Car exhausts hang from rubber mounts. Each mount is threaded on a steel rod whose thickened tip keeps the rubber on. After some years the rubber grips so hard that mechanics lever it off with screwdrivers, tearing the mount or slipping. They need exhaust hanger pliers: a hand tool that forces the rod's tip back through the rubber, leaving both fit to use again.

The mechanic stands under a raised car, reaching up with one hand and steadying the exhaust with the other. Access is tight, and the tool meets road dirt, damp and oil. It should open by itself after each push. When the rod suddenly comes free, the handles must not meet on the fingers, even at full squeeze.

This is a middle-priced trade tool, so cost matters, but it must not bend in use. The maker is a hand-tool works. Any special tooling has to pay for itself at the yearly volume, and assembly is manual, with simple fixtures.

| Item | Target or limit |
|---|---|
| Yearly volume | 20,000 |
| Rods to fit (given) | 8 to 13 mm, tips up to 18 mm across |
| Mount and rod tip taken in together | at least 30 mm |
| End of the push | tip fully through the rubber |
| Push on the tip, from 300 N at the middle of the handles | at least 650 N |
| Room behind the rubber | 8 mm |
| Width of the working end | at most 65 mm |
| Span over the open handles, at their middle | at most 120 mm |
| Hand force to close the empty tool | at most 10 N |
| Overall length | at most 310 mm |
| Mass | at most 450 g |

**Design reasoning**

**What it takes to free a rod**

The tool must hold the rubber back from behind, astride the rod, while something pushes the tip through the hole. So one side is a fork and the other a pin. The brief asks for 650 N from a 300 N squeeze, a force ratio of at least 2.2, and for 30 mm of opening.

There are three load cases: the push itself, a push with the hand near the handle ends, and the moment the rod lets go and the whole squeeze lands on a stop.

**Where the pivot goes**

A nutcracker layout, with the pivot beyond the mount, would give a high ratio. But it puts the pivot on the far side of the rod, where the fork has to slide on. Crossed levers leave the working end open, so I use those.

The pin hangs 60 mm from the pivot. At mid-swing the squeeze acts 146 mm out and the push 58 mm out, so the pin gives 300 × 146 / 58 = 755 N, and it stays above 670 N over the swing, even where the pin leans. With the hand near the grip ends, about 185 mm out, it rises to 300 × 185 / 60 = 925 N. The strength sums use that figure. Near the open stop the handle ends are too far apart for a full squeeze.

The levers swing 35°. Fully open, the pin's face stands 33 mm above the fork; shut, with the pin square to the fork, it lies 2.2 mm below the fork's top face.

**An arc that has to push straight**

The jaw turns 35° while the rod moves straight. A fixed pin, square at mid-swing, would lean 17° at each end, and its face would stray 8 mm toward the pivot between mid-swing and shut. A parallel linkage would cure that with several more joints. I hang the pin on one cross rivet instead and let it rock 17° inward and 15° outward. A 7 mm cup keeps its face on the rod.

The pin is 9 mm across, half the width of the largest tip, because it follows the tip into the rubber. Under a car it falls inward, to where a rod sits in the slot.

**Holding the rubber in 8 mm of room**

The fork is a C45 plate 4 mm thick and 56 mm wide. Its beads make it 5.4 mm deep. The 22 mm slot leaves 2 mm on each side of an 18 mm tip.

Making fork and lever from one blank would save two rivets, but it forces one thickness on both, and the fork needs more than the lever. I bend a tab up from the fork and rivet it to the lever's nose.

All the load passes a 21 mm wide strip beside the tab's relief. Plain bending there is 925 × 32 / 56 = 530 MPa. Twist and the notch bring my estimate to about 1100 MPa, against a yield of about 1200 at 45 HRC. Bending stress falls with the square of thickness, so 3 mm plate would yield.

The two fork rivets are 13 mm apart. The front one carries 925 × 52 / 13 = 3700 N, or 156 MPa in its 5.5 mm shank. The steel should bear about 200.

**Two flat levers, one working plane**

The levers are 3 mm C45 plate, side by side at the pivot with 0.1 mm between them. Joggles bring the pin's jaw and both tails back to the middle plane, so the pin and handles pull in line. The fork lever's nose stays flat, because the tab lies against it.

At the front handle rivet, with the hand far out, a tail sees 300 × 120 / 58 = 620 MPa. Mild steel would bend there; hardened C45 does not.

**Handles for a palm**

Running the levers on as handles would press a 3 mm edge into the hand. Each tail instead carries a trough of 1.5 mm S355 sheet, pinched to a narrow neck and held by two 4 mm rivets 19 mm apart. Soft PVC, 1.2 mm thick inside and out, makes a grip about 23 mm wide.

**Opening, and stopping**

A torsion spring of 2 mm wire sits round the pivot post, with an eye on each handle's front rivet. Its rate is 206,000 × 0.785 / 133 = 1,220 N·mm per radian, or 21 N·mm per degree. It is wound 10° at the open stop and 45° when shut. That gives 210 to 955 N·mm, or 6 N at the hand when shut.

For stops I use a part already there. The formed head of the rear fork rivet runs in a notch of the pin lever, 24 mm from the pivot. A full squeeze far out puts 300 × 185 / 24 = 2300 N on it, so the closing seat has the head's own 4 mm radius.

**Making 20,000 a year**

Progressive dies should pay at this volume for the levers and the fork. They ask for one thickness per part and bend radii of 1.5 thicknesses. The fork's rivet holes lie close to the bend, so they are drilled after it. The lever's pivot hole is reamed, and the nose's foot is bevelled to reach into the tab's bend.

The handle shells are blanked, pressed, trimmed and then pierced from the side; behind the neck their walls open toward the rim, to leave the punch. The grips are moulded over them. The push pin is turned from bar, then milled. The special rivets are cold headed, with steps that fall toward the tail. The spring is formed on a wire machine. Only the two rear handle rivets are bought, as DIN 660.

**Order of assembly**

1. Mould the grips on the shells.
2. Fit the push pin to its jaw, then a handle to the pin lever with its rear rivet.
3. Rivet the fork to its lever and fit the other handle.
4. Cross the levers, lay on the spring and set the pivot rivet.
5. Draw the spring's eyes into line and set the two front handle rivets through them.

**Check against the brief**

- Mount and tip: met, 33 mm against 30. A 25 mm mount with a 10 mm tip doesn't go in.
- End of the push: to be tested. Shut, the pin's rivet stands 27.8 mm above the fork's top face, and the pin's face is 30 mm from the rivet. It ends 2.2 mm past the fork's top face when the pin stands square, and 30 × cos 8° − 27.8 = 1.9 mm past when it leans 8°. A pin 2 mm shorter would stop 0.1 mm short there. An 8 mm rod hard against the slot's end leans it 16° and leaves 1 mm. A trial must show that this is enough where the rubber bulges into the slot, or the pin must be longer. Fallen inward as the empty tool shuts, the pin clears the slot's end by only 0.3 mm, and an error of 0.1 mm at the stop would take most of that, so this is still to be checked, and the slot must be cut deeper.
- Push: met, over 670 N throughout the swing, less up to 16 N for the spring. An 18 mm tip just clear of the slot's end gets at least 300 × 138 / 56.5 = 733 N, against 650.
- Rods and tips: the 22 mm slot is wide enough, but the largest tips stay open. An 18 mm tip needs its centre at least 9 mm from the slot's end, so the fork must not be pushed fully home on the rod. Nothing prevents that yet; a bevel to lead the tip off the slot's end must be worked out.
- Room behind the rubber: met, 5.4 mm of 8.
- Working width: met, 56 mm of 65.
- Handle span: missed, 157 mm at the middle and 119 mm at the front of the grips. With these levers, 120 mm would leave only about 20° of swing and 18 mm of opening, so I favour the mount. Most hands will need two to start a thick one. Travel of 30 × 650 / 300 = 65 mm, grips of 40 mm and 25 mm for fingers make 130 mm with any plain levers. Will the buyer accept about 157 mm, with the exhaust propped, or thinner mounts?
- Closing force: met, 6 N of 10.
- Length: met, about 280 mm of 310.
- Mass: met, 403 g of 450.
- Opening by itself: to be tested. The 210 N·mm left at the stop is about twice the weight moment of the moving handle, before friction and dirt. If it sticks, the spring must be stronger.
- Fingers: to be tested. With each handle splayed 7°, the grip tips would stop 14 mm apart, and I would expect about 8 mm at full squeeze, which pinches a finger. So each splays 11°. The 4° more, over the 130 mm from front rivet to tip, adds 2 × 130 × tan 4° = 18 mm and makes 32 mm at the tips, for about 10 mm more open span. The front of the grips stops 27 mm apart. At full squeeze I expect the levers to give 6 mm at the tips and 2 mm at the front, which leaves 26 and 25 mm. ISO 13854 keeps 25 mm for fingers, so the front has no margin, and the handles must sit further apart there.
- Not bending: to be tested. I expect both the fork and the shells to yield at a squeeze of about 330 N near the grip ends. With the hand at mid-grip, the fork should hold to about 400 N. Two hands can pass both, so the fork plate and shell sheet must be thicker before release.
- Damp and dirt: to be tested. Blackening protects only while it is oiled, so a zinc flake coat may have to replace it. Oil can harden soft PVC, so the grade must resist it.
- Mount and rod fit to use again: to be tested, once the fork's sharp edges are rounded.
- Cost: not costed, nor is the tooling's payback. Both must be before release.

With the jaws pointing down, the pin falls outward and has to be set on the rod by hand.

The buyer's answer on the span, and the changes, tests and costing named above, still hold up the release of the model below.

design.py (build123d, millimetres) builds the pieces and their assembly, and ends with product, the parts list, where each made piece names the folder of its shop programs. Its other words: bodies: what moves as one, the first standing still; joins: how the copies of a body hold; joints: a tree, each at 0 in the pose drawn; holds_by: the pair that keeps a setting, or hand, or load; flexible: thin and springy; stops: copies that meet at the end of a range; springs: their two ends; order: each copy with the way it comes from, and how far; show: about six seconds of the product at work; stands: false if it is held, hung or bolted down; set: formed after fitting; yearly: how many are made in a year; spec: the ratings, loads, sizes and flows of such a product.

FILE: design.py
"""Exhaust hanger pliers: two crossed levers press a swivelling pin toward a fork."""
from functools import cache
from math import acos, asin, atan2, copysign, cos, degrees, hypot, radians, sin, tan

from build123d import *


# Levers. They lie in XY about the pivot, with +Z toward the spring.
PLATE = 3
HUB_PLAY, END_PLAY, RIVET_PLAY, RUNNING_PLAY, NECK_PLAY = 0.1, 0.15, 0.1, 0.15, 0.2
STEP = (PLATE + HUB_PLAY) / 2  # from the middle plane to the middle of each hub
JOGGLE_R, RAMP = 1.5 * PLATE, 3.1  # as tight as the steel bends
# A joggle leads from a hub to the middle plane: its direction and distance from the pivot.
NECK_JOGGLE, TAIL_JOGGLE = (64, 27.5), (-25, 23.5)
JAW_JOGGLE = (155, 20)
CLOSED = -19  # the pin has reached the fork's slot, and the grips stay a finger apart
OPEN = 16  # the spring holds the tool on this stop, where it takes a mount and rod tip of 33
# The set head of the rear fork rivet runs in a notch of the pin lever, whose two flanks end the swing.
OPEN_STOP, CLOSED_STOP = (OPEN, 45), (CLOSED, 135)  # opening, and direction from the rivet to the flank

# Handles. A shell's origin is its spring stud; X runs to its end and Z to its back.
UPPER, LOWER = 1, -1
MIDDLE = 18.3  # direction of the line between the handles
STUD_RADIUS, SPREAD, SPLAY = 71.5, 23.5, 11  # a stud's place, and a handle's angle, from that line
HANDLE_RIVET_D, REAR_RIVET = 4, (19, 1.3)
SHEET, SKIN, LIP_R = 1.5, 1.2, 1.5
NECK_FRONT, NECK_END, NECK_SLOPE = -4, 23, 4
NECK_BACK, NECK_RIM = 8.6, -5.6
NECK_HALF = (PLATE + NECK_PLAY) / 2 + SHEET
MOUTH, RIM = 32, -3.4
TRIM_EXCESS = 0.1  # left on the shell's rim by trimming and buried in the vinyl
TROUGH = [(26, 10.5, 3.3, 0.5), (32, 11.3, 4.2, 1.5), (42, 12.9, 6.3, 3), (55, 14.3, 8.3, 5), (70, 14.6, 9.3, 6),
          (85, 14.1, 9.6, 6), (100, 12.8, 9.5, 7), (113, 10.8, 9.4, 8), (124, 8.6, 9.4, 9)]  # x, back, radius, draft
END_TILT = 10
SUPPORT_XS, SUPPORT_Y, SUPPORT_D = (60, 88, 116), 3.5, 2.5  # pins bear the shell in the mould and leave holes in the hollow

# Fork. Its origin lies under the pivot, on its centre line and level with its top face.
FORK_DROP, FORK_TIP, FORK_HALF, WING_END = 33, -70.5, 28, -31
FORK_T = 4  # 2.5 would yield at the tab under a full squeeze
SLOT_W, SLOT_END = 22, -47.5
TAB_FRONT, TAB_REAR, TAB_CORNER = -27.5, -1, 7
TAB_R = 1.5 * FORK_T  # as tight as the steel bends
TAB_SEAT = STEP + PLATE / 2  # the tab lies flat on the nose, which therefore has no joggle
TAB_START = TAB_R - TAB_SEAT
RELIEF, RELIEF_W, RELIEF_R = 7, 8.5, 3.9
BEAD_W, BEAD_DEPTH = 8, 1.4  # as deep as the plate embosses
PRONG_Y = (FORK_HALF + SLOT_W / 2) / 2
BEADS = [(-52, PRONG_Y, 15), (-52, -PRONG_Y, 15), (-27, 15, 24)]  # x, y, length
FORK_RIVET_XS = (-20.5, -7.5)
FORK_HEAD_D, FORK_HEAD_H = 8, 1.5
FORK_RIVET_D, FORK_SET_D, FORK_SET_H = 5.5, 8, 2.5
NOSE_LIFT = 1.5  # the nose's foot is bevelled to reach down into the tab's bend
EDGE_DISTANCE = 1.5 * FORK_RIVET_D
FORK_RIVET_Z = NOSE_LIFT + EDGE_DISTANCE
TAB_HEIGHT = FORK_RIVET_Z + EDGE_DISTANCE
NOSE_FOOT, NOSE_BEVEL = NOSE_LIFT - FORK_DROP, 25

# Push pin. Its origin is its rivet.
PIN_AT, PIN_LEAN, JAW_EDGE = (-58, 14.5), 9, -6.7
PIN_D, PIN_TOP, PIN_CHAMFER = 9, 5.5, 0.4
PIN_FACE = -30  # passes the fork's top face even when the pin leans
PIN_FLATS, FLATS_END, PIN_HEAD_D, PIN_HEAD_H = 7, -5.5, 6.4, 2
PIN_SLOT, PIN_AXLE_D, PIN_TAIL_D, PIN_SET_D, PIN_SET_H = 3.2, 4.4, 3, 4.5, 1
CUP_D, CUP_ANGLE = 7, 118  # seats on the tip of the hanger rod
SWIVEL = (-17, 15)  # fallen inward, the pin still points at a rod in the fork's slot
SLOT_FLOOR = [(x, (JAW_EDGE + x * sin(radians(end))) / cos(radians(end)))  # its two ends stop on the jaw's edge
              for x, end in zip((PIN_D / 2, -PIN_D / 2), SWIVEL)]

# Pivot rivet and spring studs
PIVOT_HEAD_D, PIVOT_HEAD_H, POST_H = 12, 1.8, 7.5
POST_D, PIVOT_HOLE, JOURNAL_D, PIVOT_TAIL_D, PIVOT_SET_D, PIVOT_SET_H = 9, 7, 6.9, 5, 7.5, 1.6
STUD_HEAD_D, STUD_HEAD_H = 8, 1.4
STUD_NECK_D, STUD_NECK_H, STUD_SET_D, STUD_SET_H = 5.5, 2.4, 6, 1.4

# Return spring. Its eyes push the handles apart over the whole swing.
WIRE = 2
COIL_R, COIL_PITCH, FULL_TURNS = 5.8, 2.1, 2
EYE_R, EYE_WRAP = 3.9, 280  # under the heads of the studs
KINK_AT, KINK_ANGLE, KINK_R = 8, 45, 4
BOW_R = 450  # of the lower leg
PRELOAD = OPEN + 10  # degrees that the coils are wound in from free as drawn; 10 are left at the opening stop

PIVOT_Z = FORK_DROP + FORK_T + BEAD_DEPTH


def polar(radius, angle):
    return Vector(radius, 0).rotate(Axis.Z, angle)


def on_handle(side, x, z):
    """A place on a handle shell, in the levers' plane."""
    place = polar(STUD_RADIUS, MIDDLE + side * SPREAD) + Vector(x, side * z).rotate(Axis.Z, MIDDLE + side * SPLAY)
    return place.X, place.Y


def on_pin(x, z):
    """A place on the push pin, in the levers' plane."""
    place = Vector(PIN_AT) + Vector(x, z).rotate(Axis.Z, -PIN_LEAN)
    return place.X, place.Y


def neck(x, level):
    """Height at x of a line that rises with the shell's neck."""
    return level + x * tan(radians(NECK_SLOPE))


def rounded(corners):
    """A face from corners (x, y, radius)."""
    with BuildSketch(mode=Mode.PRIVATE) as sketch:
        Polygon(*[corner[:2] for corner in corners], align=None)
        for x, y, radius in corners:
            if radius:
                fillet(sketch.vertices().sort_by_distance((x, y, 0))[0], radius)
    return sketch.face()


# ---- Levers

def tail(side):
    """Corners of the part of a lever that lies in its shell, from the back to the rim."""
    back = NECK_BACK - NECK_HALF
    corners = [(NECK_FRONT - 4, back, 20), (NECK_END, back, 2), (NECK_END, NECK_RIM, 2), (NECK_FRONT - 4, NECK_RIM, 20)]
    return [(*on_handle(side, x, neck(x, level)), radius) for x, level, radius in corners]


def tail_holes(side):
    return [(on_handle(side, *at), HANDLE_RIVET_D + RIVET_PLAY) for at in ((0, 0), REAR_RIVET)]


def on_stop(opening, facing, along):
    """A place on a stop flank of the pin lever, from where it meets the set head of the rear fork rivet."""
    place = Vector(FORK_RIVETS[1]).rotate(Axis.Z, opening) + Vector(FORK_SET_D / 2, along).rotate(Axis.Z, facing)
    return place.X, place.Y


FORK_RIVETS = [(x, FORK_RIVET_Z - FORK_DROP) for x in FORK_RIVET_XS]
FORK_LEVER = [(-33, NOSE_FOOT, 3), (-24, -15.5, 20), (-18, -8, 20), (-5.5, 19, 20), (19, 35.5, 150), *tail(UPPER),
              (29, 27, 40), (19.5, 11, 30), (3.5, -24.5, 10), (-4.5, NOSE_FOOT, 4)]
STOP_LOBES = [(*on_stop(*OPEN_STOP, -2.5), 2), (*on_stop(*OPEN_STOP, 6.5), 10),  # behind the nose
              (*on_stop(*CLOSED_STOP, -2), FORK_SET_D / 2),  # a seat that fits the head and bears the full squeeze
              (*on_stop(*CLOSED_STOP, 2), 1.5), (-22, -14.5, 2), (-14, -7, 3)]
PIN_LEVER = [(-66, 22, 4), (-11.5, 22.5, 10), (22, 4, 20), (39, -3.8, 45), *tail(LOWER)[::-1], (24, -17.5, 40), (11, -17.5, 6),
             *STOP_LOBES, (-38, 5, 15), (*on_pin(12, JAW_EDGE), 0), (*on_pin(-10.5, JAW_EDGE), 2)]
FORK_LEVER_HOLES = [((0, 0), PIVOT_HOLE), *tail_holes(UPPER), *[(at, FORK_RIVET_D + RIVET_PLAY) for at in FORK_RIVETS]]
PIN_LEVER_HOLES = [((0, 0), PIVOT_TAIL_D + RIVET_PLAY), *tail_holes(LOWER), (PIN_AT, PIN_AXLE_D + RUNNING_PLAY)]
BEND_R = JOGGLE_R + PLATE / 2


def joggle_angle(rise):
    """Angle of the two bends of a joggle that rises so far."""
    angle = atan2(2 * BEND_R, RAMP) + asin((abs(rise) - 2 * BEND_R) / hypot(RAMP, 2 * BEND_R))
    return copysign(degrees(angle), rise)


def joggled_sheet(hub, direction, distance):
    """Plate that runs from far behind the hub through one joggle."""
    turn = joggle_angle(-hub)
    with BuildPart(mode=Mode.PRIVATE) as sheet:
        with BuildSketch(Plane.XZ.rotated((0, 0, direction))):
            with BuildLine():
                flat = Line((-60, hub), (distance, hub))
                first = JernArc(flat @ 1, flat % 1, BEND_R, turn)
                ramp = PolarLine(first @ 1, RAMP, turn)
                second = JernArc(ramp @ 1, ramp % 1, BEND_R, -turn)
                PolarLine(second @ 1, 100, 0)
            trace(line_width=PLATE)
        extrude(amount=80, both=True)
    return sheet.part


def lever(sheet, outline, holes):
    with BuildPart(mode=Mode.PRIVATE) as part:
        add(sheet)
        with BuildSketch():
            add(rounded(outline))
            for centre, d in holes:
                with Locations(centre):
                    Circle(d / 2, mode=Mode.SUBTRACT)
        extrude(amount=2 * PLATE, both=True, mode=Mode.INTERSECT)
    return part.part


BEVEL_RUN = TAB_R - NOSE_LIFT
BEVEL_LAND = TAB_SEAT - BEVEL_RUN * tan(radians(NOSE_BEVEL))


def make_fork_lever():
    with BuildPart() as part:
        add(lever(joggled_sheet(STEP, *NECK_JOGGLE), FORK_LEVER, FORK_LEVER_HOLES))
        with BuildSketch(Plane.YZ):
            Polygon((NOSE_FOOT, BEVEL_LAND), (NOSE_FOOT + BEVEL_RUN, TAB_SEAT), (NOSE_FOOT, TAB_SEAT), align=None)
        extrude(amount=40, both=True, mode=Mode.SUBTRACT)
    return part.part


def make_pin_lever():
    across_hub = Plane.YZ.rotated((0, 0, JAW_JOGGLE[0]))
    with BuildPart() as sheet:
        add(joggled_sheet(-STEP, *JAW_JOGGLE).split(across_hub, Keep.TOP))
        add(joggled_sheet(-STEP, *TAIL_JOGGLE).split(across_hub, Keep.BOTTOM))
    return lever(sheet.part, PIN_LEVER, PIN_LEVER_HOLES)


# ---- Fork and push pin

def fork_outline(tab_edge, tab_corner):
    """Corners of the fork's plate, with the strip of the tab reaching to tab_edge."""
    return [(FORK_TIP, FORK_HALF, 2), (TAB_REAR - 13, FORK_HALF, 6), (TAB_REAR, RELIEF, 8),  # far rear corner
            (TAB_REAR, tab_edge, tab_corner), (TAB_FRONT, tab_edge, tab_corner), (TAB_FRONT, RELIEF, RELIEF_R),
            (TAB_FRONT - RELIEF_W, RELIEF, RELIEF_R), (WING_END, -FORK_HALF, 13), (FORK_TIP, -FORK_HALF, 2),
            (FORK_TIP, -SLOT_W / 2, 2), (SLOT_END, -SLOT_W / 2, 7), (SLOT_END, SLOT_W / 2, 7), (FORK_TIP, SLOT_W / 2, 2)]


def make_fork_plate():
    tab_x = (TAB_FRONT + TAB_REAR) / 2
    with BuildPart() as fork:
        with BuildSketch():
            add(rounded(fork_outline(TAB_START, 0)))
        extrude(amount=FORK_T, dir=(0, 0, -1))
        root = fork.faces().filter_by(Plane.XZ).sort_by_distance((tab_x, TAB_START, 0))[0]
        revolve(root, Axis((0, TAB_START, TAB_R), (-1, 0, 0)), 90)
        with BuildSketch(Plane.XZ.offset(TAB_SEAT)) as tab:
            with Locations((tab_x, TAB_R)):
                Rectangle(TAB_REAR - TAB_FRONT, TAB_HEIGHT - TAB_R, align=(Align.CENTER, Align.MIN))
            fillet(tab.vertices().group_by(Axis.Y)[-1], TAB_CORNER)
            with Locations(*[(x, FORK_RIVET_Z) for x in FORK_RIVET_XS]):
                Circle((FORK_RIVET_D + RIVET_PLAY) / 2, mode=Mode.SUBTRACT)
        extrude(amount=FORK_T)
        for level, mode in ((-FORK_T, Mode.ADD), (0, Mode.SUBTRACT)):
            with BuildSketch(Plane.XY.offset(level)):
                for x, y, length in BEADS:
                    with Locations((x, y)):
                        SlotOverall(length, BEAD_W)
            extrude(amount=-BEAD_DEPTH, taper=45, mode=mode)
    return fork.part


CUP_DEPTH = CUP_D / 2 / tan(radians(CUP_ANGLE / 2))


def make_push_pin():
    on_base = (Align.CENTER, Align.CENTER, Align.MIN)
    with BuildPart() as pin:
        with Locations((0, 0, PIN_FACE)):
            Cylinder(PIN_D / 2, PIN_TOP - PIN_FACE, align=on_base)
            chamfer(pin.edges().filter_by(GeomType.CIRCLE), PIN_CHAMFER)
            Cone(CUP_D / 2, 0, CUP_DEPTH, align=on_base, mode=Mode.SUBTRACT)
        with BuildSketch(Plane.XZ):
            Polygon(*SLOT_FLOOR, (-PIN_D / 2, PIN_TOP), (PIN_D / 2, PIN_TOP), align=None)
        extrude(amount=PIN_SLOT / 2, both=True, mode=Mode.SUBTRACT)
        with Locations((0, 0, FLATS_END)), GridLocations(0, PIN_FLATS + PIN_D, 1, 2):
            Box(PIN_D, PIN_D, 2 * PIN_D, align=on_base, mode=Mode.SUBTRACT)
        with Locations(Plane.XZ.offset(PIN_FLATS / 2)):
            CounterBoreHole((PIN_TAIL_D + RIVET_PLAY) / 2, (PIN_AXLE_D + RIVET_PLAY) / 2, PIN_FLATS / 2)
    return pin.part


# ---- Handles

NECK_ROWS = [(x, neck(x, NECK_BACK), NECK_HALF, 0) for x in (NECK_FRONT - 10, NECK_END)]
SHELL_SIDE = [(NECK_FRONT, neck(NECK_FRONT, NECK_RIM), 2.5), (MOUTH, RIM, 100),
              (150, RIM, 0), (150, 30, 0), (NECK_FRONT - 3, 30, 0)]
TROUGH_FOOT = -12


def u_section(x, back, radius, draft, grow, tilt=0):
    """Solid section across a handle: a round back, and walls that open toward the rim."""
    shoulder, depth = polar(radius + grow, draft), back - radius - TROUGH_FOOT
    foot = shoulder.X + (depth + shoulder.Y) * tan(radians(draft))
    plane = Plane((x, 0, back - radius), (0, 1, 0), Vector(1, 0, 0).rotate(Axis.Y, tilt))
    with BuildSketch(plane, mode=Mode.PRIVATE) as section:
        with BuildLine():
            arc = ThreePointArc((-shoulder.X, shoulder.Y), (0, radius + grow), shoulder)
            Polyline(arc @ 1, (foot, -depth), (-foot, -depth), arc @ 0)
        make_face()
    return section.sketch.face()


@cache
def trough(grow):
    """The solid that the shell's outer face bounds, grown by so much, down past the rim."""
    sections = [u_section(*row, grow) for row in NECK_ROWS + TROUGH[:-1]] + [u_section(*TROUGH[-1], grow, END_TILT)]
    x, back, radius, _ = TROUGH[-1]
    with BuildPart(mode=Mode.PRIVATE) as body:
        loft(sections[:2])
        loft(sections[1:])
        revolve(sections[-1].split(Plane.XZ), Axis((x, 0, back - radius), Vector(0, 0, 1).rotate(Axis.Y, END_TILT)), 180)
    return body.part


@cache
def make_handle_shell(excess=0):
    with BuildPart(mode=Mode.PRIVATE) as shell:
        add(trough(0))
        add(trough(-SHEET), mode=Mode.SUBTRACT)
        with BuildSketch(Plane.XZ):
            add(rounded([(x, z - excess, radius) for x, z, radius in SHELL_SIDE]))
            with Locations((0, 0), REAR_RIVET):
                Circle((HANDLE_RIVET_D + RIVET_PLAY) / 2, mode=Mode.SUBTRACT)
        extrude(amount=30, both=True, mode=Mode.INTERSECT)
    return shell.part


@cache
def grip_body():
    """The grip with the shell's room still filled."""
    with BuildPart(mode=Mode.PRIVATE) as body:
        add(trough(SKIN))
        add(trough(-SHEET - SKIN), mode=Mode.SUBTRACT)
        split(bisect_by=Plane.XY.offset(RIM - SKIN))
        split(bisect_by=Plane.YZ.offset(MOUTH))
        fillet([edge for edge in body.faces().sort_by(Axis.Z)[0].edges() if edge.center().X > MOUTH + 1], LIP_R)
    return body.part


@cache
def support_pins():
    """Pairs of pins that rise through the hollow to the shell."""
    with BuildPart(mode=Mode.PRIVATE) as pins:
        with Locations(*[(x, side * SUPPORT_Y) for x in SUPPORT_XS for side in (1, -1)]):
            Cylinder(SUPPORT_D / 2, 40)
        add(trough(-SHEET / 2), mode=Mode.INTERSECT)
    return pins.part


def make_grip():
    with BuildPart() as grip:
        add(grip_body())
        add(make_handle_shell(TRIM_EXCESS), mode=Mode.SUBTRACT)
        add(support_pins(), mode=Mode.SUBTRACT)
    return grip.part


# ---- Rivets. Half sections are corners (r, z, radius); a tail is (shank, level, head across, head high).
# Tails are spun over on an orbital riveter, whose light thrust neither swells a journal nor sinks a shoulder.

def crowned(d, z, h):
    """Corners of a slightly crowned head that stands on z."""
    return [(0, z + h, 0), (d / 4, z + h, d), (d / 2, z + 0.7 * h, 0.5), (d / 2, z, 0.2)]


SHOULDER = -HUB_PLAY / 2
POST_FOOT = SHOULDER + PLATE + END_PLAY
POST_TOP, NECK_TOP, TAB_FACE = POST_FOOT + POST_H, NECK_HALF + STUD_NECK_H, PLATE / 2 + FORK_T
PIVOT_RIVET = [*crowned(PIVOT_HEAD_D, POST_TOP, PIVOT_HEAD_H), (POST_D / 2, POST_TOP, 0.3), (POST_D / 2, POST_FOOT, 0.2),
               (JOURNAL_D / 2, POST_FOOT, 0), (JOURNAL_D / 2, SHOULDER, 0), (PIVOT_TAIL_D / 2, SHOULDER, 0)]
PIVOT_TAIL = (PIVOT_TAIL_D, SHOULDER - PLATE, PIVOT_SET_D, PIVOT_SET_H)
SPRING_STUD = [*crowned(STUD_HEAD_D, NECK_TOP, STUD_HEAD_H), (STUD_NECK_D / 2, NECK_TOP, 0.2),
               (STUD_NECK_D / 2, NECK_HALF, 0), (HANDLE_RIVET_D / 2, NECK_HALF, 0)]
STUD_TAIL = (HANDLE_RIVET_D, -NECK_HALF, STUD_SET_D, STUD_SET_H)
FORK_RIVET = [(0, TAB_FACE + FORK_HEAD_H, 0), (FORK_HEAD_D / 2, TAB_FACE + FORK_HEAD_H, 0.3),
              (FORK_HEAD_D / 2, TAB_FACE, 0.2), (FORK_RIVET_D / 2, TAB_FACE, 0)]
FORK_RIVET_TAIL = (FORK_RIVET_D, -PLATE / 2, FORK_SET_D, FORK_SET_H)
# The pin's rivet is set in the far cheek alone, against its shoulder; its head stands clear of the near cheek.
PIN_HEAD = PIN_FLATS / 2 + RIVET_PLAY
PIN_RIVET = [(0, PIN_HEAD + PIN_HEAD_H, 0), (PIN_HEAD_D / 3, PIN_HEAD + PIN_HEAD_H, 2.5), (PIN_HEAD_D / 2, PIN_HEAD, 0.2),
             (PIN_AXLE_D / 2, PIN_HEAD, 0), (PIN_AXLE_D / 2, -PIN_SLOT / 2, 0), (PIN_TAIL_D / 2, -PIN_SLOT / 2, 0)]
PIN_RIVET_TAIL = (PIN_TAIL_D, -PIN_FLATS / 2, PIN_SET_D, PIN_SET_H)


def turned(corners):
    with BuildPart(mode=Mode.PRIVATE) as part:
        with BuildSketch(Plane.XZ):
            add(rounded(corners))
        revolve(axis=Axis.Z)
    return part.part


def set_tail(shank, z, d, h):
    return [(shank / 2, z, 0), (d / 2, z, 0.2), (d / 2, z - h, 0.5), (0, z - h, 0)]


def make_pivot_rivet():
    return turned(PIVOT_RIVET + set_tail(*PIVOT_TAIL))


def make_spring_stud():
    return turned(SPRING_STUD + set_tail(*STUD_TAIL))


def make_fork_rivet():
    return turned(FORK_RIVET + set_tail(*FORK_RIVET_TAIL))


def make_pin_rivet():
    return turned(PIN_RIVET + set_tail(*PIN_RIVET_TAIL))


def make_handle_rivet():
    """Round-head solid rivet to DIN 660, 4 x 10, as set."""
    shank_r, head_r, head_h, grip = HANDLE_RIVET_D / 2, 0.875 * HANDLE_RIVET_D, 0.6 * HANDLE_RIVET_D, 2 * NECK_HALF
    dome = (head_r**2 + head_h**2) / (2 * head_h)
    with BuildPart() as rivet:
        with BuildSketch(Plane.XZ):
            with BuildLine():
                RadiusArc((0, head_h), (head_r, 0), dome)
                Polyline((head_r, 0), (shank_r, 0), (shank_r, -grip), (head_r, -grip))
                RadiusArc((head_r, -grip), (0, -grip - head_h), dome)
                Line((0, -grip - head_h), (0, head_h))
            make_face()
        revolve(axis=Axis.Z)
    return rivet.part


# ---- Return spring. The wire runs clockwise from the lower eye, round the post, to the upper eye.

def angle_between(a, b, opposite):
    """An angle of a triangle, from its sides."""
    return degrees(acos((a * a + b * b - opposite * opposite) / (2 * a * b)))


BOW = angle_between(BOW_R - COIL_R, BOW_R - EYE_R, STUD_RADIUS)
COIL_START = MIDDLE - SPREAD - 180 + angle_between(BOW_R - COIL_R, STUD_RADIUS, BOW_R - EYE_R)
COIL_END = MIDDLE + SPREAD + degrees(acos((COIL_R - EYE_R) / STUD_RADIUS))
COIL_WRAP = 360 * FULL_TURNS + (COIL_START - COIL_END) % 360
COIL_RISE = COIL_PITCH * COIL_WRAP / 360
KINK_RUN = (COIL_RISE - 2 * KINK_R * (1 - cos(radians(KINK_ANGLE)))) / sin(radians(KINK_ANGLE))

LONG_RUN = (STUD_RADIUS * sin(radians(COIL_END - MIDDLE - SPREAD)) - KINK_AT
            - 2 * KINK_R * sin(radians(KINK_ANGLE)) - KINK_RUN * cos(radians(KINK_ANGLE)))

@cache
def spring_path():
    level = Vector(0, 0, NECK_HALF + STUD_NECK_H / 2)
    with BuildLine(Plane(level + polar(COIL_R, COIL_END) + Vector(0, 0, COIL_RISE), polar(1, COIL_END - 90), polar(-1, COIL_END))) as upper_leg:
        start = Line((0, 0), (KINK_AT, 0))
        down = JernArc(start @ 1, start % 1, KINK_R, -KINK_ANGLE)
        kink = PolarLine(down @ 1, KINK_RUN, -KINK_ANGLE)
        out = JernArc(kink @ 1, kink % 1, KINK_R, KINK_ANGLE)
        PolarLine(out @ 1, LONG_RUN, 0)
    lower_eye = CenterArc(level + on_handle(LOWER, 0, 0), EYE_R, COIL_START + BOW + EYE_WRAP, -EYE_WRAP)
    lower_leg = CenterArc(level + polar(COIL_R - BOW_R, COIL_START), BOW_R, COIL_START + BOW, -BOW)
    coil = Rot(0, 0, COIL_START) * Helix(COIL_PITCH, COIL_RISE, COIL_R, center=level, lefthand=True)
    upper_eye = CenterArc(level + on_handle(UPPER, 0, 0), EYE_R, COIL_END, -EYE_WRAP)
    return Wire([edge for run in (lower_eye, lower_leg, coil, upper_leg, upper_eye) for edge in run.edges()])


def make_return_spring():
    path = spring_path()
    with BuildPart() as spring:
        with BuildSketch(Plane(path @ 0, z_dir=path % 0)):
            Circle(WIRE / 2)
        sweep(path=path, is_frenet=True)
    return spring.part


if __name__ == "__main__":
    upright = Location((0, 0, PIVOT_Z), (90, 0, 0))
    sides = (UPPER, LOWER)
    handles = [upright * Location(on_handle(side, 0, 0), MIDDLE + side * SPLAY) * Rot(-90 * side, 0, 0) for side in sides]
    shell, grip, stud = make_handle_shell(), make_grip(), make_spring_stud()
    handle_rivet, fork_rivet = make_handle_rivet(), make_fork_rivet()
    assembly = Compound(children=[
        upright * make_fork_lever(),  # Fork lever-1
        upright * make_pin_lever(),  # Pin lever-1
        Location((0, 0, PIVOT_Z - FORK_DROP)) * make_fork_plate(),  # Fork plate-1
        *[upright * Pos(*at, STEP) * fork_rivet for at in FORK_RIVETS],  # Fork rivet
        upright * Location(PIN_AT, -PIN_LEAN) * Rot(-90, 0, 0) * make_push_pin(),  # Push pin-1
        upright * Pos(PIN_AT) * make_pin_rivet(),  # Pin rivet-1
        *[place * shell for place in handles],  # Handle shell
        *[place * grip for place in handles],  # Grip
        *[upright * Pos(on_handle(side, 0, 0)) * stud for side in sides],  # Spring stud
        *[upright * Pos(*on_handle(side, *REAR_RIVET), NECK_HALF) * handle_rivet for side in sides],  # Handle rivet
        upright * make_pivot_rivet(),  # Pivot rivet-1
        upright * make_return_spring(),  # Return spring-1
    ])


def standing(x, y, z=0):
    """A place in the levers' plane, in the product's frame."""
    return [x, -z, y + PIVOT_Z]


def way(angle):
    """A direction in the levers' plane, in the product's frame."""
    return [cos(radians(angle)), 0, sin(radians(angle))]


FRONT, BACK = [0, -1, 0], [0, 1, 0]
BLACK, TOOL_STEEL, RIVET_STEEL = "blackened steel", "steel C45", "cold-heading steel C10C"
SHELL_STEEL = "structural steel S355"  # the cold-forming strip S355MC
product = {
    "name": "Exhaust hanger pliers",
    "yearly": 20000,
    "pieces": {
        "Fork lever": {"folder": "fork_lever", "material": TOOL_STEEL, "finish": BLACK},
        "Pin lever": {"folder": "pin_lever", "material": TOOL_STEEL, "finish": BLACK},
        "Fork plate": {"folder": "fork_plate", "material": TOOL_STEEL, "finish": BLACK},
        "Push pin": {"folder": "push_pin", "material": TOOL_STEEL, "finish": BLACK},
        "Handle shell": {"folder": "handle_shell", "material": SHELL_STEEL, "finish": BLACK},
        "Grip": {"folder": "grip", "material": "PVC", "finish": "#d8201f plastic"},  # a soft, plasticised grade
        "Pivot rivet": {"folder": "pivot_rivet", "material": RIVET_STEEL, "finish": "zinc steel", "set": True},
        "Spring stud": {"folder": "spring_stud", "material": RIVET_STEEL, "finish": "zinc steel", "set": True},
        "Fork rivet": {"folder": "fork_rivet", "material": RIVET_STEEL, "finish": BLACK, "set": True},
        "Pin rivet": {"folder": "pin_rivet", "material": RIVET_STEEL, "finish": BLACK, "set": True},
        "Return spring": {"folder": "return_spring", "material": "spring steel", "finish": "steel", "flexible": True},
        "Handle rivet": {"bought": f"RIVET {HANDLE_RIVET_D}x{2 * NECK_HALF:g}", "finish": BLACK},
    },
    "bodies": {
        "fork side": ["Fork lever-1", "Fork plate-1", "Fork rivet-1", "Fork rivet-2", "Handle shell-1", "Grip-1", "Spring stud-1", "Handle rivet-1"],
        "pin side": ["Pin lever-1", "Pivot rivet-1", "Handle shell-2", "Grip-2", "Spring stud-2", "Handle rivet-2"],
        "pin": ["Push pin-1", "Pin rivet-1"],
    },
    "joins": [
        ["Pivot rivet-1", "Pin lever-1", "stake"],
        ["Pin rivet-1", "Push pin-1", "stake"],
        *[[f"Fork rivet-{n}", "Fork lever-1", "stake"] for n in (1, 2)],
        *[[f"Spring stud-{n}", f"Handle shell-{n}", "stake"] for n in (1, 2)],
        *[[f"Grip-{n}", f"Handle shell-{n}", "overmould"] for n in (1, 2)],
    ],
    "joints": [
        {"name": "open", "type": "hinge", "on": "fork side", "moves": "pin side", "at": standing(0, 0), "axis": BACK,
         "range": [CLOSED, OPEN], "holds_by": "hand"},
        {"name": "swivel", "type": "hinge", "on": "pin side", "moves": "pin", "at": standing(*PIN_AT), "axis": BACK,
         "range": list(SWIVEL), "holds_by": "load"},
    ],
    "stops": [
        *[{"joint": "open", "at": end, "between": ["Pin lever-1", "Fork rivet-2"]} for end in (CLOSED, OPEN)],
        *[{"joint": "swivel", "at": end, "between": ["Push pin-1", "Pin lever-1"]} for end in SWIVEL],
    ],
    "springs": [{"copy": "Return spring-1", "from": ["pin side", standing(*spring_path() @ 0)], "to": ["fork side", standing(*spring_path() @ 1)]}],
    "order": [
        *[{"group": f"handle {n}", "steps": [{"put": [f"Handle shell-{n}"]}, {"put": [f"Grip-{n}"], "from": way(MIDDLE + side * SPLAY), "travel": 110}]}
          for n, side in ((1, UPPER), (2, LOWER))],
        {"group": "pin side", "steps": [
            {"put": ["Pin lever-1"]},
            {"put": ["Push pin-1"], "from": way(-90 - PIN_LEAN), "travel": 20},
            {"put": ["Pin rivet-1"], "from": FRONT, "travel": 20},
            {"put": ["@handle 2"], "from": way(MIDDLE - SPLAY - 90), "travel": 30},
            {"put": ["Handle rivet-2"], "from": FRONT, "travel": 20}]},
        {"put": ["Fork lever-1"]},
        {"put": ["Fork plate-1"], "from": FRONT, "travel": 40},
        {"put": ["Fork rivet-1", "Fork rivet-2"], "from": FRONT, "travel": 20},
        {"put": ["@handle 1"], "from": way(MIDDLE + SPLAY + 90), "travel": 30},
        {"put": ["Handle rivet-1"], "from": FRONT, "travel": 20},
        {"put": ["@pin side"], "from": BACK, "travel": 50},
        {"put": ["Return spring-1"], "from": FRONT, "travel": 20},
        {"put": ["Pivot rivet-1"], "from": FRONT, "travel": 30},
        {"put": ["Spring stud-1", "Spring stud-2"], "from": FRONT, "travel": 20},
    ],
    "show": [
        {"move": {"open": OPEN, "swivel": SWIVEL[0]}, "seconds": 1.2},
        {"move": {"open": CLOSED, "swivel": -CLOSED - PIN_LEAN}, "seconds": 2.2},
        {"move": {"open": OPEN, "swivel": SWIVEL[0]}, "seconds": 0.6},
        {"move": {"open": CLOSED, "swivel": -CLOSED - PIN_LEAN}, "seconds": 1.4},
        {"move": {"open": 0, "swivel": 0}, "seconds": 0.6},
    ],
    "stands": False,
    "spec": {"grams": 403, "loads": [
        {"joint": "open", "newtons": 300},
        *[{"on": "Fork plate-1", "newtons": 380, "way": [0, 0, -1],  # the pin's 760 N, shared by the prongs
           "at": [-hypot(*PIN_AT), side * PRONG_Y, PIVOT_Z - FORK_DROP]} for side in (1, -1)]]},
}
